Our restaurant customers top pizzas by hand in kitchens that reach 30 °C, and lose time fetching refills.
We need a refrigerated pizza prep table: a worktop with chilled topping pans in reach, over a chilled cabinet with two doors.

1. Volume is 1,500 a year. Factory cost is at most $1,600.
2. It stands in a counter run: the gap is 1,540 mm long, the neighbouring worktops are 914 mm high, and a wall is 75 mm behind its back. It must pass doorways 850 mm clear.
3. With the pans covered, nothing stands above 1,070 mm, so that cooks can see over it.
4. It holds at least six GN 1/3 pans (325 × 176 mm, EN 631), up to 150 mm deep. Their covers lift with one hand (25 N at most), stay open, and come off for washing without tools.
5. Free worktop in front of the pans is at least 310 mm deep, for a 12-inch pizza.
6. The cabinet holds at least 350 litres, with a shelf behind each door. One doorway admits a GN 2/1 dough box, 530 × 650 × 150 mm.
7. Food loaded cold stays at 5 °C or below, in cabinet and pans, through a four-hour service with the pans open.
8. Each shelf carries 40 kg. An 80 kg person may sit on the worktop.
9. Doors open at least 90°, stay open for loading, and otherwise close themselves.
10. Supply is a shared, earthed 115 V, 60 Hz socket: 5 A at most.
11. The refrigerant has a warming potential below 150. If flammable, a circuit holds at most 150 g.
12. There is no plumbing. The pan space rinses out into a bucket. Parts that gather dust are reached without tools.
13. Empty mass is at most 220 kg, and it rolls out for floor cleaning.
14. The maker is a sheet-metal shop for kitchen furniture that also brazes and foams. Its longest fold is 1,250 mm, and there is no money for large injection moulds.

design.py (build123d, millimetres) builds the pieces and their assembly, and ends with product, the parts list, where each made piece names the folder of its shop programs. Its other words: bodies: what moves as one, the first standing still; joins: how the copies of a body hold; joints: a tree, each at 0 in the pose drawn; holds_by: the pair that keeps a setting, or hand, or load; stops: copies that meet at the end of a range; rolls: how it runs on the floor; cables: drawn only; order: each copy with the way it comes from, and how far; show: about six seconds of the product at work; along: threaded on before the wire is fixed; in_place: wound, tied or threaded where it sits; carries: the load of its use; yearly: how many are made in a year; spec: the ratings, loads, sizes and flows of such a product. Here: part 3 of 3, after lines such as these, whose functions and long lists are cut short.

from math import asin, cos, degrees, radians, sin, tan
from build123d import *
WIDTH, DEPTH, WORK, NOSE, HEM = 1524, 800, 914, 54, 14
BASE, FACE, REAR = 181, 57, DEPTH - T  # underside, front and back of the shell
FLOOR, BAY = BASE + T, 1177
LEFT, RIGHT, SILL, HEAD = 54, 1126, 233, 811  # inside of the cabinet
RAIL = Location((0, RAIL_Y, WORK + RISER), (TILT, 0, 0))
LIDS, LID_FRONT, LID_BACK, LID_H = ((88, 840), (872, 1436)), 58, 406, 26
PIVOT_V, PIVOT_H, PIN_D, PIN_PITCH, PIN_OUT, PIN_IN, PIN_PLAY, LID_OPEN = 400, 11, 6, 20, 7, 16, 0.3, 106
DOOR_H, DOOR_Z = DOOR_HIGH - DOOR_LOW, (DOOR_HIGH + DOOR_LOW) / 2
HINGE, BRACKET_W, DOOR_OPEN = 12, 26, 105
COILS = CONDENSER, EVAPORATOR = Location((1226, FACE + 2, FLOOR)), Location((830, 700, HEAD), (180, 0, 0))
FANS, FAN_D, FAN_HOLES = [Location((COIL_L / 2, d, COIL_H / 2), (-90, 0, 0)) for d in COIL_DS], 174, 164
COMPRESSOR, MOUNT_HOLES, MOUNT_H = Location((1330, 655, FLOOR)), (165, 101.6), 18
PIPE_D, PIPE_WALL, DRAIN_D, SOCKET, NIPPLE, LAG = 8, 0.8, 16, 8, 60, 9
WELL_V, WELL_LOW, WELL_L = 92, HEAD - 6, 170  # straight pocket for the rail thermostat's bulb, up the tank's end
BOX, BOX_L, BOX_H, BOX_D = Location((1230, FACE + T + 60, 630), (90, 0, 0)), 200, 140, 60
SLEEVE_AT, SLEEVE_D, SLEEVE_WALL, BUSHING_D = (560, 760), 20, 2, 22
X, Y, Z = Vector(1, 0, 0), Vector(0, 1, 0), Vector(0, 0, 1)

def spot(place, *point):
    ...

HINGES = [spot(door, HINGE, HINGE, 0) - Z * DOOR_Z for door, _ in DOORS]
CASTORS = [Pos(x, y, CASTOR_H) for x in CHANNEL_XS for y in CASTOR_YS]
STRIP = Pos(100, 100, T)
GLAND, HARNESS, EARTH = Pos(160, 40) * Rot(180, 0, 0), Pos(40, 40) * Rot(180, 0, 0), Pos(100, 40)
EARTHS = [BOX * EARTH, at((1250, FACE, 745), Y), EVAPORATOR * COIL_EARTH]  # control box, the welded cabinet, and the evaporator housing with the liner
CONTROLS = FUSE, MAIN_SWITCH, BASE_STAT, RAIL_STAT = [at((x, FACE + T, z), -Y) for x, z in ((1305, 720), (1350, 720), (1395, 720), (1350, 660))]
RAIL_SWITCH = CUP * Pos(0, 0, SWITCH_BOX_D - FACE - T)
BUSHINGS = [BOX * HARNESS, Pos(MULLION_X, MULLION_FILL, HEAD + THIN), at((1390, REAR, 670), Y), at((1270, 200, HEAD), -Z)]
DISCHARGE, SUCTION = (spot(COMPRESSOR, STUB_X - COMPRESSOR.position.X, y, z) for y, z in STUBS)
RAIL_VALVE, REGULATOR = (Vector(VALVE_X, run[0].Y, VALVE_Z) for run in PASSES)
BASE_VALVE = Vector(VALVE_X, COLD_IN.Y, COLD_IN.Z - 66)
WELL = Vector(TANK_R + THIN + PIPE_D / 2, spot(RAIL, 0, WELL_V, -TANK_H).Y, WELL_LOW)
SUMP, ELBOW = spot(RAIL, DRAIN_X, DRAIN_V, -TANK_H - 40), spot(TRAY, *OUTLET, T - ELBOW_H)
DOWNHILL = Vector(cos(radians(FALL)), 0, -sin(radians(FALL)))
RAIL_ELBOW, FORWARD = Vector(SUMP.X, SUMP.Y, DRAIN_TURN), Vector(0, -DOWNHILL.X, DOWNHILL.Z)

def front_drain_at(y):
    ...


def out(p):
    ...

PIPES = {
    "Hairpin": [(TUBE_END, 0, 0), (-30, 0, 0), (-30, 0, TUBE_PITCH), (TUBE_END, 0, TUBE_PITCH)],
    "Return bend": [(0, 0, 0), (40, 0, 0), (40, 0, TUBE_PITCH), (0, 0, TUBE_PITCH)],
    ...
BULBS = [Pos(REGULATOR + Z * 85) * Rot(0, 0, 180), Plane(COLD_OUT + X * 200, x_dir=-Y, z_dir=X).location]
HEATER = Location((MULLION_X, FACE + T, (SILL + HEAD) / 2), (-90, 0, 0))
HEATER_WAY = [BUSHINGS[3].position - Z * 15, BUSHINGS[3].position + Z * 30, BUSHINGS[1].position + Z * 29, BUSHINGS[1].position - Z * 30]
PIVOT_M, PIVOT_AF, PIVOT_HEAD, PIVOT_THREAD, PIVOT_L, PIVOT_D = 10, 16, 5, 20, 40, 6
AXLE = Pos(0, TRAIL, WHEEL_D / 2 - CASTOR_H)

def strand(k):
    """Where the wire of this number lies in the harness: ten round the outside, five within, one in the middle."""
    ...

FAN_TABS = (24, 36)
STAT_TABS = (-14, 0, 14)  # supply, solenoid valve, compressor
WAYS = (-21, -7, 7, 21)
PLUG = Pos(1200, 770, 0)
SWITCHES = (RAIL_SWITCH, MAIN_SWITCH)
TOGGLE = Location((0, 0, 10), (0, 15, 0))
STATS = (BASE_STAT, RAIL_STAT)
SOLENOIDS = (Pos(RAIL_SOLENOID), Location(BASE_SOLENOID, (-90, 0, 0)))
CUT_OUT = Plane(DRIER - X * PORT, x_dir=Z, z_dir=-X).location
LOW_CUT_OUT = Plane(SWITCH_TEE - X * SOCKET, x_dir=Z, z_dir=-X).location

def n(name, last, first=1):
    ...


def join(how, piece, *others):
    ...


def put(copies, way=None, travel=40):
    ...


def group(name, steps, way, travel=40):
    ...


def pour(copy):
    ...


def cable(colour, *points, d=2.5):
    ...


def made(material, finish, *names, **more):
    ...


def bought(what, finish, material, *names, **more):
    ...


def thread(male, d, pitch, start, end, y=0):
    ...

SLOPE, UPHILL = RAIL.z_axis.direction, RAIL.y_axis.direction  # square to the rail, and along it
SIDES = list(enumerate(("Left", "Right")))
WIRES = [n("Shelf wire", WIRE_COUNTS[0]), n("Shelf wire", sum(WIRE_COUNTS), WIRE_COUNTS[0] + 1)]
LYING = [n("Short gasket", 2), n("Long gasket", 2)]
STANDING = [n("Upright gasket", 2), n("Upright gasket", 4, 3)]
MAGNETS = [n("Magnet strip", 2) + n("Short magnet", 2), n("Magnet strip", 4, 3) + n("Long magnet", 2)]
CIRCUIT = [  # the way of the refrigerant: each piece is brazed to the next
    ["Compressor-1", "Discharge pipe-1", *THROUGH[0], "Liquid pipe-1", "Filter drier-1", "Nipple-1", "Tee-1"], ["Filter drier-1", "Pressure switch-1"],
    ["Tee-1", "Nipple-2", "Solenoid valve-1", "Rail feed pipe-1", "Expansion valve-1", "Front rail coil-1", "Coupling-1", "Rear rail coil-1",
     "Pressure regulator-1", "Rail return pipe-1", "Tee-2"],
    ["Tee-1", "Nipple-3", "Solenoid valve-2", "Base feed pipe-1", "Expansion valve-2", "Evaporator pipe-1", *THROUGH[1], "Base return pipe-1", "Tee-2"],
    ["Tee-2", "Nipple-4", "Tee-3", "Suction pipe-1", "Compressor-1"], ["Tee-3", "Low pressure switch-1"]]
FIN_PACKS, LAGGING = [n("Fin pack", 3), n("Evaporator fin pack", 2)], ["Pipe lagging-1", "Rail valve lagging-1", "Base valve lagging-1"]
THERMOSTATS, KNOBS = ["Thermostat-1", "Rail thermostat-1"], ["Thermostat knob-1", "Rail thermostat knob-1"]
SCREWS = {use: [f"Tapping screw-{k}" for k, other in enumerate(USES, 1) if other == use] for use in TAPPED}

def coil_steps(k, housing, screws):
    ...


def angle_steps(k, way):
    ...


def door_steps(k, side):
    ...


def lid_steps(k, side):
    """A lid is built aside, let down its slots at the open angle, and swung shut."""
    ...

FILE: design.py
# Wiring: plug, circuit breaker, main switch, then evaporator fan and mullion heater. Each thermostat, the rail's behind the rail switch, opens its
# zone's solenoid valve with one pole; its other pole runs the condenser fan and, through the high and the low pressure switch, the compressor.
# While only the rail calls, the regulator throttles its small flow, and the low pressure switch cycles the compressor.
# The base thermostat feels the fins and cuts in only at +3 C, so the coil thaws in every pause
LIVE, NEUTRAL, SWITCHED, COOLING = (spot(BOX * STRIP, x, 0, 15) for x in WAYS)
(GROUND, CHASSIS, LINER_EARTH), CORD_END = (spot(e, 0, 0, 5) for e in EARTHS), spot(BOX * GLAND, 0, 0, -10)

FUSE_TABS, MAIN_TABS, RAIL_TABS = ([spot(s, x, 0, -28) for x in (-9, 9)] for s in (FUSE, MAIN_SWITCH, RAIL_SWITCH))
BASE_STAT_TABS, RAIL_STAT_TABS = ([spot(s, x, 0, -28) for x in STAT_TABS] for s in STATS)
CUT_OUT_TABS, LOW_TABS = ([spot(s, 0, y, 54) for y in (-6, 6)] for s in (CUT_OUT, LOW_CUT_OUT))
MOTOR_TABS = [spot(COMPRESSOR, x, -131, 120) for x in (15, 0, -15)]
TO_CABINET = [(BAY + 22, 300, 740), (BAY + 20, 480, 760), (BAY + 32, 545, 760), *[(x, *SLEEVE_AT) for x in (BAY + 18, BAY + 5, RIGHT + 12, RIGHT - 8, RIGHT - 20)]]


def inside_box(colour, a, b):
    return cable(colour, a, (a.X, 94, a.Z), (b.X, 94, b.Z), b)


def taut(a, b):
    """Two more points that keep a long run of wire straight."""
    step = (b - a).normalized() * 12
    return [a + step, b - step] if (b - a).length > 40 else []


def lead(colour, k, start, route, end, way, straight=20):
    """A wire from the control box through its rear bushing; k is its place in the harness."""
    through = [BUSHINGS[0].position + Y * y for y in (-18, -6, 2, 20)] + [Vector(q) for q in route]
    corners = [start, Vector(start.X, 94, start.Z), *[q + strand(k) for q in through], end + way * straight, end]
    return cable(colour, *[q for a, b in zip(corners, corners[1:]) for q in (a, *taut(a, b))], end)


BLACK, WHITE, GREEN = "black plastic", "white plastic", "green plastic"
cables = [
    cable("black rubber", spot(PLUG, 18, 0, 13), (1300, 790, 10), (1390, 850, 120), (1390, 850, 600),
          *[BUSHINGS[2].position + Y * y for y in (15, -15)], CORD_END + Y * 50, CORD_END, d=8),
    *[inside_box(colour, CORD_END, end) for colour, end in ((BLACK, LIVE), (WHITE, NEUTRAL), (GREEN, GROUND))], inside_box(GREEN, GROUND, CHASSIS),
    *[inside_box(BLACK, a, b) for a, b in ((LIVE, FUSE_TABS[0]), (FUSE_TABS[1], MAIN_TABS[0]), (MAIN_TABS[1], SWITCHED), (SWITCHED, BASE_STAT_TABS[0]),
                                           (SWITCHED, RAIL_TABS[0]), (RAIL_TABS[1], RAIL_STAT_TABS[0]), (BASE_STAT_TABS[2], COOLING), (RAIL_STAT_TABS[2], COOLING))],
    lead(BLACK, 0, COOLING, [(1300, 300, 560)], CUT_OUT_TABS[0], -X),
    cable(BLACK, CUT_OUT_TABS[1], CUT_OUT_TABS[1] - X * 20, (1380, 420, 420), (1375, 660, 470), LOW_TABS[0] - X * 30, LOW_TABS[0]),
    cable(BLACK, LOW_TABS[1], LOW_TABS[1] - X * 40, (1360, 660, 470), (1350, 490, 400), MOTOR_TABS[0] - Y * 20, MOTOR_TABS[0]),
    *[lead(colour, k, start, [(1300, 300, 560), (1330, 470, 380)], MOTOR_TABS[k], -Y) for k, colour, start in ((1, WHITE, NEUTRAL), (2, GREEN, GROUND))],
    *[lead(colour, k, start, [(1300, 200, 600), (1450, 222, 440)], spot(CONDENSER * FANS[0], FAN_D / 2 + 9, 0, z), X)
      for k, colour, start, z in zip((3, 4), (BLACK, WHITE), (COOLING, NEUTRAL), FAN_TABS)],
    *[lead(colour, k + 2 * zone, start, [(1340, 330, 600)], spot(SOLENOIDS[zone], -62, y, 0), -X)
      for zone, tabs in enumerate((RAIL_STAT_TABS, BASE_STAT_TABS)) for k, colour, start, y in ((5, BLACK, tabs[1], -6), (6, WHITE, NEUTRAL, 6))],
    *[lead(colour, k, start, TO_CABINET + [(1080, 570, 720)], spot(EVAPORATOR * FANS[1], FAN_D / 2 + 9, 0, z), X)
      for k, colour, start, z in zip((10, 11), (BLACK, WHITE), (SWITCHED, NEUTRAL), FAN_TABS)],
    *[lead(colour, k, start, [(1270, 190, 720), *HEATER_WAY], spot(HEATER, x, 50 - (HEAD - SILL) / 2, 1.5), Y)
      for k, colour, start, x in ((13, BLACK, SWITCHED, -6), (14, WHITE, NEUTRAL, 6))],
    lead(GREEN, 15, GROUND, TO_CABINET + [(1080, 566, 775)], LINER_EARTH, -Y),
    # capillary tubes of the two thermostats and the two expansion valves; they carry no current
    lead("copper", 12, spot(BASE_STAT, 0, 10, -20), TO_CABINET + [(RIGHT - x, y, 750) for x, y in ((28, 590), (15, 645), (15, 690), (30, 725))], spot(EVAPORATOR, 190, 0, 120), Y),
    lead("copper", 9, spot(RAIL_STAT, 0, 10, -20), [(WELL.X - 20, 400, 740)], WELL + Z * (WELL_L - 10), -Z, WELL_L + 10),
    cable("copper", RAIL_VALVE - X * 24, RAIL_VALVE + (-36, 30, 40), spot(BULBS[0], 12, 40, -45), spot(BULBS[0], PIPE_D, 0, -25), d=2),
    cable("copper", BASE_VALVE - X * 24, BASE_VALVE + (-60, -30, 40), spot(BULBS[1], 30, 0, 60), spot(BULBS[1], PIPE_D, 0, 25), d=2),
]

STEEL, HARD, SATIN = "stainless steel 304", "stainless steel 420", "brushed stainless steel"
product = {
    "name": "Refrigerated pizza prep table",
    "yearly": 1500,
    "pieces": {
        **made(STEEL, SATIN, "Top", "Top extension", "Gusset", "Tank", "Tank extension", "Tank end", "Bulb well", "Left lid", "Right lid", "Left grip", "Right grip", "Lid pin",
               "Left lid bracket", "Middle lid bracket", "Middle ear", "Right lid bracket", "Left end", "Right end", "Bay side", "Louvred panel", "Liner", "Liner roof",
               "Left liner end", "Right liner end", "Mullion", "Shelf stud", "Left door skin", "Right door skin", "Door pull", "Left door cap", "Right door cap",
               "Left door base", "Right door base", "Closer plate", "Door stop", "Left upper hinge", "Right upper hinge", "Lower hinge", "Tapping plate", "Backing plate",
               "Stud plate", "Angle bracket", "Switch box", "Coil housing", "Evaporator housing", "Evaporator cover", "Drip tray", "Drip tray end", "Condensate pan", "Condensate pan end"),
        **made(STEEL, SATIN, "Pivot screw", threads=thread(True, PIVOT_M, 1.5, 3, PIVOT_THREAD)),
        **made("stainless steel 430", SATIN, "Face frame"),
        **made("galvanised steel DX51D", "zinc steel", "Bottom", "Back", "Partition", "Base channel", "Control box", "Pipe stay"),
        **made("structural steel S355", "light grey paint", "Left shelf frame", "Right shelf frame", "Left shelf bearer", "Right shelf bearer", "Shelf wire"),
        **made("copper", "copper", *PIPES, "Nipple"),
        **made("aluminium 3003-H14", "aluminium", "Fin pack"),
        **made("aluminium 3003-H14", "black paint", "Evaporator fin pack"),
        **made("ABS", "light grey plastic", "Left door liner", "Right door liner", "Long breaker", "Short breaker", "Mullion breaker"),
        **made("PVC", "grey plastic", "Wire sleeve"),
        **made("PP", BLACK, "Switch cup"),
        **made("TPE", "black rubber", "Short gasket", "Long gasket", "Upright gasket"),
        **made("foam", "#e6d9a8 plastic", "Cabinet foam", "Mullion foam", "Left door foam", "Right door foam"),  # rigid polyurethane, not a soft foam
        **bought("food pan GN 1/3 x 150, EN 631", "stainless steel", STEEL, "Pan"),
        **bought("swivel plate castor 127 mm with brake, 140 kg", "zinc steel", "mild steel S235", "Castor plate", "Castor fork"),
        **bought("swivel plate castor 127 mm with brake, 140 kg", "black rubber", "PP", "Castor wheel"),
        **bought("serrated flange bolt DIN 6921 M8 x 16", "zinc steel", "bolt steel 23MnB4", "Castor bolt", threads=thread(True, 8, 1.25, 0, -16)),
        **bought("weld nut DIN 929 M8", "steel", "mild steel S235", "Castor nut", threads=thread(False, 8, 1.25, -0.8, 5.7)),
        **bought("self-closing hinge cartridge, holds open past 90 degrees", "zinc steel", "mild steel S235", "Closer cartridge", "Closer spindle"),
        **bought("flanged nylon bush 6 x 16 x 21", WHITE, "PA6", "Hinge bush"),
        **bought("flexible magnet strip 9 x 3, 590 long", BLACK, "rubber", "Magnet strip"),
        **bought("flexible magnet strip 9 x 3, 394 long", BLACK, "rubber", "Short magnet"),
        **bought("flexible magnet strip 9 x 3, 594 long", BLACK, "rubber", "Long magnet"),
        **bought("self-adhesive cover disc 22", "aluminium", "aluminium 3003-H14", "Fill cover"),
        **bought("hermetic compressor R290, 0.25 hp, 115 V 380 W, high starting torque, with relay, capacitor and overload protector", "black paint", "mild steel S235", "Compressor"),
        **bought("rubber compressor grommet with steel sleeve", "black rubber", "rubber NR", "Compressor mount"),
        **bought("fender washer 6.4 x 25 x 1.5", "zinc steel", "mild steel S235", "Mount washer"),
        **bought("axial fan 172 mm, 115 V 25 W, double insulated, with finger guard", BLACK, "PBT-GF30", "Fan", "Fan rotor"),
        **bought("thermostatic expansion valve R290, 8 mm solder", "brass", "brass CW617N", "Expansion valve"),
        **bought("expansion valve's sensing bulb", "copper", "copper", "Sensing bulb"),
        **bought("copper tie band 12 x 0.5", "copper", "copper", "Bulb strap", flexible=True),
        **bought("closed-cell insulating tape, wound 9 thick", "black rubber", "foam", "Pipe lagging"),
        **bought("closed-cell insulating tape, wound 9 thick, 2 m", "black rubber", "foam", "Rail valve lagging"),
        **bought("closed-cell insulating tape, wound 9 thick, 4 m", "black rubber", "foam", "Base valve lagging"),
        **bought("P-clip for 8 mm pipe, heat-stabilised nylon, 120 C", BLACK, "PA6", "Pipe clip", flexible=True),
        **bought("self-adhesive collar for 8 mm pipe", "grey rubber", "silicone", "Pipe collar"),
        **bought("drain stopper for a 14 mm bore", "grey rubber", "silicone", "Drain plug"),
        **bought("self-adhesive foil heater 30 x 558, self-limiting, 115 V 4 W, double insulated", "aluminium", "PET", "Mullion heater"),
        **bought("split four-hole bung for a 16 mm bore", "grey rubber", "silicone", "Sleeve bung"),
        **bought("evaporator pressure regulator, set to 2.2 bar gauge (-12 C), 8 mm solder", "brass", "brass CW617N", "Pressure regulator"),
        **bought("solenoid valve, normally shut, 115 V 8 W, double insulated, 8 mm solder", "brass", "brass CW617N", "Solenoid valve"),
        **bought("sealed high pressure cut-out switch, out at 24 bar, in at 18 bar, 125 V 10 A, insulated tabs", "brass", "brass CW617N", "Pressure switch"),
        **bought("sealed low pressure switch, out at 0.7 bar, in at 2.8 bar, 125 V 10 A, insulated tabs", "brass", "brass CW617N", "Low pressure switch"),
        **bought("filter drier and receiver 45 x 110 with side port, 8 mm solder", "copper", "copper", "Filter drier", grams=250),
        **bought("solder coupling 8 mm", "copper", "copper", "Coupling"),
        **bought("solder tee 8 mm", "copper", "copper", "Tee"),
        **bought("elbow 87 degrees 16 mm, solder to push-fit, with EPDM O-ring", "copper", "copper", "Drain elbow"),
        **bought("elbow 87 degrees 16 mm, solder", "copper", "copper", "Rail elbow"),
        **bought("sealed toggle switch 125 V 15 A, insulated tabs", BLACK, "bakelite", "Switch", threads=thread(True, 12, 1, 0, 10)),
        **bought("sealed toggle switch 125 V 15 A, insulated tabs", "brass", "brass C360", "Toggle"),
        **bought("sealed two-pole capillary thermostat, in at +3 C, out at -11 to 0 C, bulb 6 x 80, 125 V 16 A", "zinc steel", "mild steel S235", "Thermostat", threads=thread(True, 12, 1, 0, 10), grams=90),
        **bought("sealed two-pole capillary thermostat, in at +3 C, out at -11 to 0 C, bulb 6 x 80, 125 V 16 A", BLACK, "PA6", "Thermostat knob"),
        **bought("sealed two-pole capillary thermostat, out at -6 to +4 C, in 2 K higher, bulb 6 x 80, 125 V 16 A", "zinc steel", "mild steel S235", "Rail thermostat", threads=thread(True, 12, 1, 0, 10), grams=90),
        **bought("sealed two-pole capillary thermostat, out at -6 to +4 C, in 2 K higher, bulb 6 x 80, 125 V 16 A", BLACK, "PA6", "Rail thermostat knob"),
        **bought("sealed thermal circuit breaker (resettable fuse) 125 V 10 A", BLACK, "bakelite", "Circuit breaker", threads=thread(True, 12, 1, 0, 10)),
        **bought("terminal strip, 4 ways, 300 V 20 A", BLACK, "bakelite", "Terminal strip"),
        **bought("locknut M16 x 1.5 for cable glands", BLACK, "PA6", "Gland nut", threads=thread(False, 16, 1.5, 0, 5)),
        **bought("toothed lock washer DIN 6798 A M4", "stainless steel", STEEL, "Lock washer"),
        **bought("snap bushing grommet 22 mm", BLACK, "PA6", "Snap bushing", flexible=True),
        **bought("three-pole earthed mains plug NEMA 5-15P, 125 V 15 A, on a three-core cord", BLACK, "PVC", "Plug"),
        **bought("knurled thumb screw DIN 464 M5 x 10", "stainless steel", STEEL, "Thumb screw", threads=thread(True, 5, 0.8, 0, -10)),
        # Clinch parts in stainless sheet are of the hardened kind that is sold for it
        **bought("blind self-clinching nut M5, hardened for stainless sheet", "stainless steel", HARD, "Bracket nut", threads=thread(False, 5, 0.8, -0.9, 7.5)),
        **bought("CLINCH M5", "stainless steel", HARD, "Angle nut"),
        **bought("STUD M4x12", "stainless steel", HARD, "Earth stud"),
        # Screws of the hinges, mounts and liner are A4-80 and go in with thread-locking compound
        **{name: {"bought": size, "finish": "stainless steel"} for name, size in {
            "Bracket screw": "ISO7045 M5x10", "Stay screw": "ISO7045 M5x10", "Hinge screw": "ISO7045 M5x16", "Closer screw": "ISO7045 M4x10", "Liner screw": "ISO7045 M4x10",
            "Pivot nut": "ISO4035 M10", "Thrust washer": "ISO7089 M6", "Mount bolt": "ISO4017 M6x25", "Mount nut": "CLINCH M6",
            "Earth nut": "ISO4032 M4", "Bush nut": "ISO4035 M12x1", "Tapping screw": "TAPPING 4.2x9.5"}.items()},
        "Cord gland": {"bought": "GLAND M16"},
    },
    "bodies": {
        "cabinet": ["Bottom-1"],
        **{f"{side} lid": [f"{side} lid-1", f"{side} grip-1", *n("Lid pin", 2 * k + 2, 2 * k + 1)] for k, side in SIDES},
        **{f"{side} door": [*[f"{side} door {part}-1" for part in ("skin", "cap", "base", "liner", "foam")], *LYING[k], *STANDING[k], *MAGNETS[k],
                            *[f"{name}-{k + 1}" for name in ("Door pull", "Closer plate", "Closer cartridge", "Door stop", "Hinge bush")],
                            *n("Closer screw", 2 * k + 2, 2 * k + 1), f"Fill cover-{k + 2}"] for k, side in SIDES},
        **{copy: [copy] for copy in n("Fan rotor", 2) + n("Toggle", 2) + KNOBS + n("Castor fork", 4) + n("Castor wheel", 4)},
    },
    "joins": [
        # spot welds on laps, projection welds on nuts, plates and wires, TIG on seams and corners
        *join("weld", "Bottom-1", *n("Base channel", 2), "Partition-1", "Face frame-1", "Back-1", "Left end-1", "Angle bracket-3"),
        *join("weld", "Base channel-1", *n("Castor nut", 8)), *join("weld", "Base channel-2", *n("Castor nut", 16, 9)),
        *join("weld", "Face frame-1", *n("Tapping plate", 2), "Left upper hinge-1", "Right upper hinge-1", "Left end-1", "Right end-1", *n("Angle bracket", 2), "Switch box-1"),
        *join("weld", "Back-1", "Left end-1", "Right end-1"),
        *join("weld", "Top-1", "Top extension-1", "Tank-1", "Face frame-1", "Back-1", "Left end-1", *n("Gusset", 2)),
        *join("weld", "Top extension-1", "Tank extension-1", "Face frame-1", "Back-1", "Right end-1", *n("Gusset", 4, 3)),
        *join("weld", "Tank-1", "Tank end-1", "Tank extension-1"), *join("weld", "Tank end-2", "Tank extension-1"),
        ["Tank end-1", "Top-1", "weld"], ["Tank end-2", "Top extension-1", "weld"],  # sealing welds, which keep wash water out of the foam
        *join("weld", "Partition-1", "Right end-1", "Angle bracket-4"), ["Middle lid bracket-1", "Middle ear-1", "weld"],
        *[j for trough in ("Drip tray", "Condensate pan") for j in join("weld", f"{trough}-1", *n(f"{trough} end", 2))],
        *join("weld", "Liner-1", "Liner roof-1", "Left liner end-1", "Right liner end-1", "Mullion-1", *n("Backing plate", 9, 7)),
        *join("weld", "Liner roof-1", "Mullion-1", *n("Backing plate", 6)),
        *[[f"{name}-{k + 1}", ("Left liner end-1", "Right liner end-1", "Liner-1", "Mullion-1")[k // 2], "weld"]
          for name, count in (("Shelf stud", 8), ("Stud plate", 6)) for k in range(count)],

        *[j for k, side in SIDES for j in (
            *join("weld", f"{side} lid-1", f"{side} grip-1", *n("Lid pin", 2 * k + 2, 2 * k + 1)),
            *join("weld", f"{side} door skin-1", f"Door pull-{k + 1}", f"{side} door cap-1", f"{side} door base-1"),
            *join("weld", f"Closer plate-{k + 1}", f"{side} door cap-1", f"Door stop-{k + 1}"), [f"{side} door base-1", f"Fill cover-{k + 2}", "glue"],
            *join("glue", f"{side} door foam-1", f"{side} door skin-1", f"{side} door liner-1", f"Hinge bush-{k + 1}"),  # the foam's own bond
            *join("snap", f"{side} door liner-1", *LYING[k], *STANDING[k]),  # the dart's barbs catch in the groove; the gasket pulls out for washing
            *[j for strip in STANDING[k] for j in join("glue", strip, *LYING[k])],  # the mitres are heat welded
            *[[magnet, strip, "glue"] for magnet, strip in zip(MAGNETS[k], STANDING[k] + LYING[k])],
            *join("weld", f"{side} shelf frame-1", *n(f"{side} shelf bearer", 2), *WIRES[k]),
            *[j for bearer in n(f"{side} shelf bearer", 2) for j in join("weld", bearer, *WIRES[k])],
            *join("rests", f"{side} shelf frame-1", *[f"Shelf stud-{s}" for s in (2 * k + 1, 2 * k + 2, k + 5, k + 7)]))],
        *[j for k, row in enumerate(sum(FIN_PACKS, []), 1) for j in join("press", row, *n("Hairpin", 3 * k, 3 * k - 2))],  # slid in loose, then expanded by a mandrel
        *join("glue", "Cabinet foam-1", "Liner-1", "Liner roof-1", "Left liner end-1", "Right liner end-1", "Bottom-1", "Back-1", "Top-1", "Top extension-1", "Face frame-1",
              "Wire sleeve-1", "Tray drain-1"),
        *join("glue", "Face frame-1", *n("Long breaker", 2), *n("Short breaker", 2), *n("Mullion breaker", 2), "Mullion heater-1", "Mullion foam-1"),
        ["Liner-1", "Long breaker-1", "glue"],  # a bead of sealant that carries nothing
        ["Bottom-1", "Fill cover-1", "glue"], ["Wire sleeve-1", "Sleeve bung-1", "press"], ["Rail drain-1", "Drain plug-1", "press"],
        *join("glue", "Partition-1", *n("Pipe collar", 2)),
        *[[tape, under, "glue"] for tape, under in zip(LAGGING, ("Suction pipe-1", "Front rail coil-1", "Evaporator pipe-1"))],  # the tape is self-adhesive
        *[[clip, pipe, "clamp"] for clip, pipe in zip(n("Pipe clip", 5), ("Discharge pipe-1", "Discharge pipe-1", "Liquid pipe-1", "Nipple-2", "Nipple-3"))],
        *[j for tank in ("Tank-1", "Tank extension-1") for j in join("solder", tank, "Front rail coil-1", "Rear rail coil-1")],  # lead-free
        *join("solder", "Rail elbow-1", "Rail drain-1", "Front drain-1"),
        ["Tank extension-1", "Rail drain-1", "solder"], ["Tank end-2", "Bulb well-1", "solder"], ["Drain elbow-1", "Drip tray-1", "solder"],

        *[[a, b, "solder"] for run in CIRCUIT for a, b in zip(run, run[1:])],  # silver brazed by torch
        *[j for k, pipe in ((1, "Rear rail coil-1"), (2, "Base return pipe-1")) for j in join("tie", f"Bulb strap-{k}", f"Sensing bulb-{k}", pipe)],
        *join("rests", "Top-1", *n("Pan", 4)), *join("rests", "Top extension-1", *n("Pan", 7, 5)),
        *join("press", "Top-1", *n("Bracket nut", 2)), *join("press", "Top extension-1", *n("Bracket nut", 6, 3)),  # self-clinching
        *join("press", "Bottom-1", *n("Mount nut", 4)), *[[angle, nut, "press"] for angle, nut in zip(n("Angle bracket", 4), n("Angle nut", 4))],
        ["Earth stud-1", "Control box-1", "press"], ["Earth stud-2", "Face frame-1", "press"], ["Earth stud-3", "Evaporator housing-1", "press"],
        ["Switch cup-1", "Louvred panel-1", "snap"],
        *[[bushing, wall, "snap"] for bushing, wall in zip(n("Snap bushing", 4), ("Control box-1", "Liner roof-1", "Back-1", "Partition-1"))],
    ],
    "joints": [
        *[{"name": f"{side} lid", "type": "hinge", "on": "cabinet", "moves": f"{side} lid", "at": spot(RAIL, LIDS[k][0], PIVOT_V, PIVOT_H), "axis": -X,
           "range": [0, LID_OPEN]} for k, side in SIDES],
        *[{"name": f"{side} door", "type": "hinge", "on": "cabinet", "moves": f"{side} door", "at": HINGES[k] + Z * DOOR_Z, "axis": (-Z, Z)[k],
           "range": [0, DOOR_OPEN], "holds_by": [f"Closer cartridge-{k + 1}", f"Closer spindle-{k + 1}"]} for k, side in SIDES],
        *[{"name": name, "type": "hinge", "on": "cabinet", "moves": f"Fan rotor-{k + 1}", "at": (COILS[k] * FANS[k]).position, "axis": -(COILS[k] * FANS[k]).z_axis.direction}
          for k, name in enumerate(("condenser fan", "evaporator fan"))],
        *[{"name": name, "type": "hinge", "on": "cabinet", "moves": f"Toggle-{k + 1}", "at": (SWITCHES[k] * TOGGLE).position, "axis": -SWITCHES[k].y_axis.direction,
           "range": [0, 30], "holds_by": [f"Switch-{k + 1}", f"Toggle-{k + 1}"]} for k, name in enumerate(("rail switch", "main switch"))],
        *[{"name": name, "type": "hinge", "on": "cabinet", "moves": KNOBS[k], "at": spot(STATS[k], 0, 0, 10), "axis": Y,
           "range": [-135, 135], "holds_by": [THERMOSTATS[k], KNOBS[k]]} for k, name in enumerate(("base thermostat", "rail thermostat"))],
        *[{"name": f"swivel {k + 1}", "type": "hinge", "on": "cabinet", "moves": f"Castor fork-{k + 1}", "at": spot(c, 0, 0, -11), "axis": Z} for k, c in enumerate(CASTORS)],
        *[{"name": f"wheel {k + 1}", "type": "hinge", "on": f"Castor fork-{k + 1}", "moves": f"Castor wheel-{k + 1}", "at": (c * AXLE).position, "axis": X} for k, c in enumerate(CASTORS)],
    ],
    "stops": [*[{"joint": f"{side} lid", "at": 0, "between": [f"{side} lid-1", ("Top-1", "Top extension-1")[k]]} for k, side in SIDES],
              *[{"joint": f"{side} lid", "at": LID_OPEN, "between": [f"Lid pin-{3 * k + 1}", f"{side} lid bracket-1"]} for k, side in SIDES],
              *[{"joint": f"{side} door", "at": 0, "between": [STANDING[k][0], "Face frame-1"]} for k, side in SIDES],
              *[{"joint": f"{side} door", "at": DOOR_OPEN, "between": [f"Door stop-{k + 1}", f"{side} upper hinge-1"]} for k, side in SIDES]],
    "rolls": {"along": Y, "wheels": [[f"wheel {k}", f"Castor wheel-{k}"] for k in (1, 2, 3, 4)]},
    "cables": cables,
    "order": [
        put("Bottom-1"), put(n("Mount nut", 4), -Z),
        *[step for k, side in SIDES for step in group(f"{side} channel", [put(f"Base channel-{k + 1}"), put(n("Castor nut", 8 * k + 8, 8 * k + 1), Z)], -Z)],
        put("Partition-1", Z), put("Snap bushing-4", -Z),
        *group("condensate pan", [put("Condensate pan-1"), put("Condensate pan end-1", -Y), put("Condensate pan end-2", Y)], [Z * 30, X * 380]), put(SCREWS["pan"], X),
        *angle_steps(3, [Z * 30, X * 70]), *angle_steps(4, [-Z * 10, X * 70]),
        *group("face", [put("Face frame-1"), put("Earth stud-2", -Y), put(n("Tapping plate", 2) + ["Mullion heater-1"], Y),
                        put(["Left upper hinge-1", "Right upper hinge-1", "Switch box-1"], -Y), *angle_steps(1, -Y), *angle_steps(2, -Y)], -Y, 70),
        put(n("Long breaker", 2), Y, 780), put(n("Short breaker", 2) + n("Mullion breaker", 2), Y, 780),
        *group("liner", [put("Liner-1"), *group("mullion", [put("Mullion-1"), put("Shelf stud-7", -X), put("Shelf stud-8", X)], Z),
                         put("Liner roof-1", Z), put("Left liner end-1", -X), put("Right liner end-1", X),
                         put(n("Backing plate", 6), Z), put(n("Backing plate", 9, 7) + n("Stud plate", 6, 5), Y), put(n("Stud plate", 2), -X), put(n("Stud plate", 4, 3), X),
                         put(n("Shelf stud", 2), X), put(n("Shelf stud", 4, 3), -X), put(n("Shelf stud", 6, 5), -Y)], Y, 740),
        put("Snap bushing-2", Z, 120), pour("Mullion foam-1"),  # through that bushing, while the top is still off
        put("Tray drain-1", [DOWNHILL * 110, X * 350]), put("Back-1", Y),
        *group("top", [put("Top-1"), put("Top extension-1", X), put(n("Gusset", 4), Y, 70), put(n("Bracket nut", 6), -SLOPE),
                       *group("tank", [put("Tank-1"), put("Tank extension-1", X), put("Tank end-1", -X), put("Tank end-2", X), put("Rail drain-1", -SLOPE), put("Bulb well-1", X),
                                       put("Front rail coil-1", -UPHILL, 200), put("Coupling-1", UPHILL, 200), put("Rear rail coil-1", UPHILL, 200)], -SLOPE, 220)], Z, 950),
        put("Left end-1", -X), put("Right end-1", X), put("Wire sleeve-1", X, 70),
        pour("Cabinet foam-1"), put("Fill cover-1", -Z),
        put("Rail elbow-1", [-Z * 20, X * 330]), put("Front drain-1", FORWARD, 450),
        put(n("Castor plate", 4) + n("Castor fork", 4) + n("Castor wheel", 4), -Z), put(n("Castor bolt", 16), -Z, 20),
        put(n("Pipe collar", 2), X, 360), put("Sleeve bung-1", [-X * 30, -Y * 750]),
        *group("evaporator", coil_steps(1, "Evaporator housing-1", SCREWS["evaporator fan"]), -Y, 720),
        put(n("Liner screw", 2), [-Z * 290, -Y * 750]), put(n("Liner screw", 4, 3), [-Z * 290, -Y * 750]),
        put("Lock washer-3", -Y, 720), put("Earth nut-3", -Y, 720),
        *group("condenser", coil_steps(0, "Coil housing-1", SCREWS["condenser fan"]), [Z * 30, Y * 30, X * 380]),
        put(SCREWS["condenser"][:2], [Z * 300, Y * 30, X * 380]), put(SCREWS["condenser"][2:], Z, 16),
        *group("compressor", [put("Compressor-1"), put(n("Compressor mount", 4), -Z)], [Z * 30, X * 380]),
        put(n("Mount washer", 4), [Z * 230, X * 380]), put(n("Mount bolt", 4), [Z * 230, X * 380]),
        put(["Switch-1", "Toggle-1"], [Y * 90, X * 330]),
        put(["Circuit breaker-1", "Switch-2", "Toggle-2", *THERMOSTATS, *KNOBS], [Y * 60, X * 280]), put(n("Bush nut", 5), -Y),
        put("Lock washer-2", [Y * 40, X * 300]), put("Earth nut-2", [Y * 40, X * 300]),
        *group("controls", [put("Control box-1"), put("Earth stud-1", Y), put("Terminal strip-1", -Y, 70), put(SCREWS["strip"], -Y, 70),
                            put("Cord gland-1", Y), put("Gland nut-1", -Y, 70), put("Snap bushing-1", Y),
                            put("Lock washer-1", -Y, 70), put("Earth nut-1", -Y, 70)], [Y * 40, X * 380]),
        put(SCREWS["box"], -Y),
        put("Evaporator pipe-1", X, 480), put(n("Expansion valve", 2) + ["Pressure regulator-1"], [-Z * 15, X * 150]),
        put("Discharge pipe-1", [X * 12, Z * 50, X * 300]),
        *group("liquid line", [put("Tee-1"), put("Nipple-1", -Z), put("Nipple-2", Z), put("Nipple-3", Y), put("Solenoid valve-2", Y), put("Base feed pipe-1", Y),
                               put("Filter drier-1", -Z), put("Pressure switch-1", -X), put("Liquid pipe-1", -Z), put("Solenoid valve-1", Z), put("Rail feed pipe-1", Z)],
               [X * 9, Z * 12 + Y * 15, X * 120]),
        *group("suction line", [put("Tee-2"), put("Rail return pipe-1", Z), put("Base return pipe-1", -Y), put("Nipple-4", -Z), put("Tee-3", -Z),
                                put("Low pressure switch-1", -X), put("Suction pipe-1", -Z)], X, 480),
        put("Sensing bulb-1", [-X * 10, -Y * 30, X * 200]), put("Sensing bulb-2", [Z * 20, -Y * 40, X * 350]),
        {"put": n("Bulb strap", 2), "in_place": "wound"}, {"put": LAGGING, "in_place": "wound"},
        {"put": n("Pipe clip", 5), "in_place": "opened"}, put("Pipe stay-1", X), put(n("Stay screw", 2), X),
        *[put(screw, [-X * 25, Y * past, X * 80]) for screw, past in zip(SCREWS["clips"], (80, -80, -80, -80, -140))],
        *group("drip tray", [put("Drip tray-1"), put("Drip tray end-1", -X), put("Drip tray end-2", X), put("Drain elbow-1", -Z)], [-DOWNHILL * 10, -Y * 780]),
        put(n("Liner screw", 9, 8), -Y, 780), put("Evaporator cover-1", -Y, 780), put(n("Liner screw", 6, 5), [-Z * 20, -Y * 560]), put("Liner screw-7", -Y, 780),
        put("Snap bushing-3", Y), put("Plug-1", Y), put("Bay side-1", X), put(SCREWS["side"], X),
        put(n("Lower hinge", 2), -Y, 70), put(n("Hinge screw", 4), -Y, 70),
        *[step for k, side in SIDES for step in group(f"{side} shelf", [put(f"{side} shelf frame-1"), put(n(f"{side} shelf bearer", 2), Z), put(WIRES[k], Z)], [Z * 10, -Y * 760])],
        *[step for k, side in SIDES for step in group(f"{side} door", door_steps(k, side), [-Z * 5, -Y * 80])], put(n("Thrust washer", 2), -Y),
        *[step for k, side in SIDES for step in group(f"{side} pivot", [put(f"Pivot screw-{k + 1}"), put(f"Pivot nut-{k + 1}", Z)], -Z)],
        *group("panel", [put("Louvred panel-1"), put("Switch cup-1", -Y)], [-Z * 8, -Y * 70]), put(n("Thumb screw", 2), -Z),
        *group("middle bracket", [put("Middle lid bracket-1"), put("Middle ear-1", X)], SLOPE), put(["Left lid bracket-1", "Right lid bracket-1"], SLOPE),
        put(n("Bracket screw", 6), SLOPE, 60), put("Drain plug-1", SLOPE, 200), *[put(pan, SLOPE, 160) for pan in n("Pan", 7)],
        *[step for k, side in SIDES for step in lid_steps(k, side)],
    ],
    "show": [
        {"move": {"rail switch": 30}, "seconds": 0.5},
        {"move": {"Left lid": LID_OPEN, "Right lid": LID_OPEN}, "seconds": 1.5},
        {"move": {"Left door": 100, "Right door": 100}, "seconds": 1.5},
        {"move": {"evaporator fan": 1440, "condenser fan": 1440}, "seconds": 1.5, "steady": True},
        {"move": {"Left door": 0, "Right door": 0, "Left lid": 0, "Right lid": 0}, "seconds": 1.5},
    ],
    "carries": [{"on": ["Top-1"], "newtons": 900}, *[{"on": wires, "newtons": 445} for wires in WIRES]],
    "spec": {"size": [WIDTH, DEPTH, None], "volts": 115, "watts": 450, "hot": {"Mullion heater-1": 35}, "loads": [{"in": "Tank-1", "bar": 0}], "flows": [
        {"of": "propane", "bar": 25, "in": out(DISCHARGE) - Y * 40, "out": out(SUCTION) + Y * 22, "bore": 5},
        {"of": "water", "bar": 0, "in": SUMP - Z * 10, "out": front_drain_at(FACE + 10), "bore": 12},
        {"of": "water", "bar": 0, "in": ELBOW + Z * 10, "out": Vector(PIPES["Tray drain"][-1]) + Z * 10, "bore": 12}]},
}
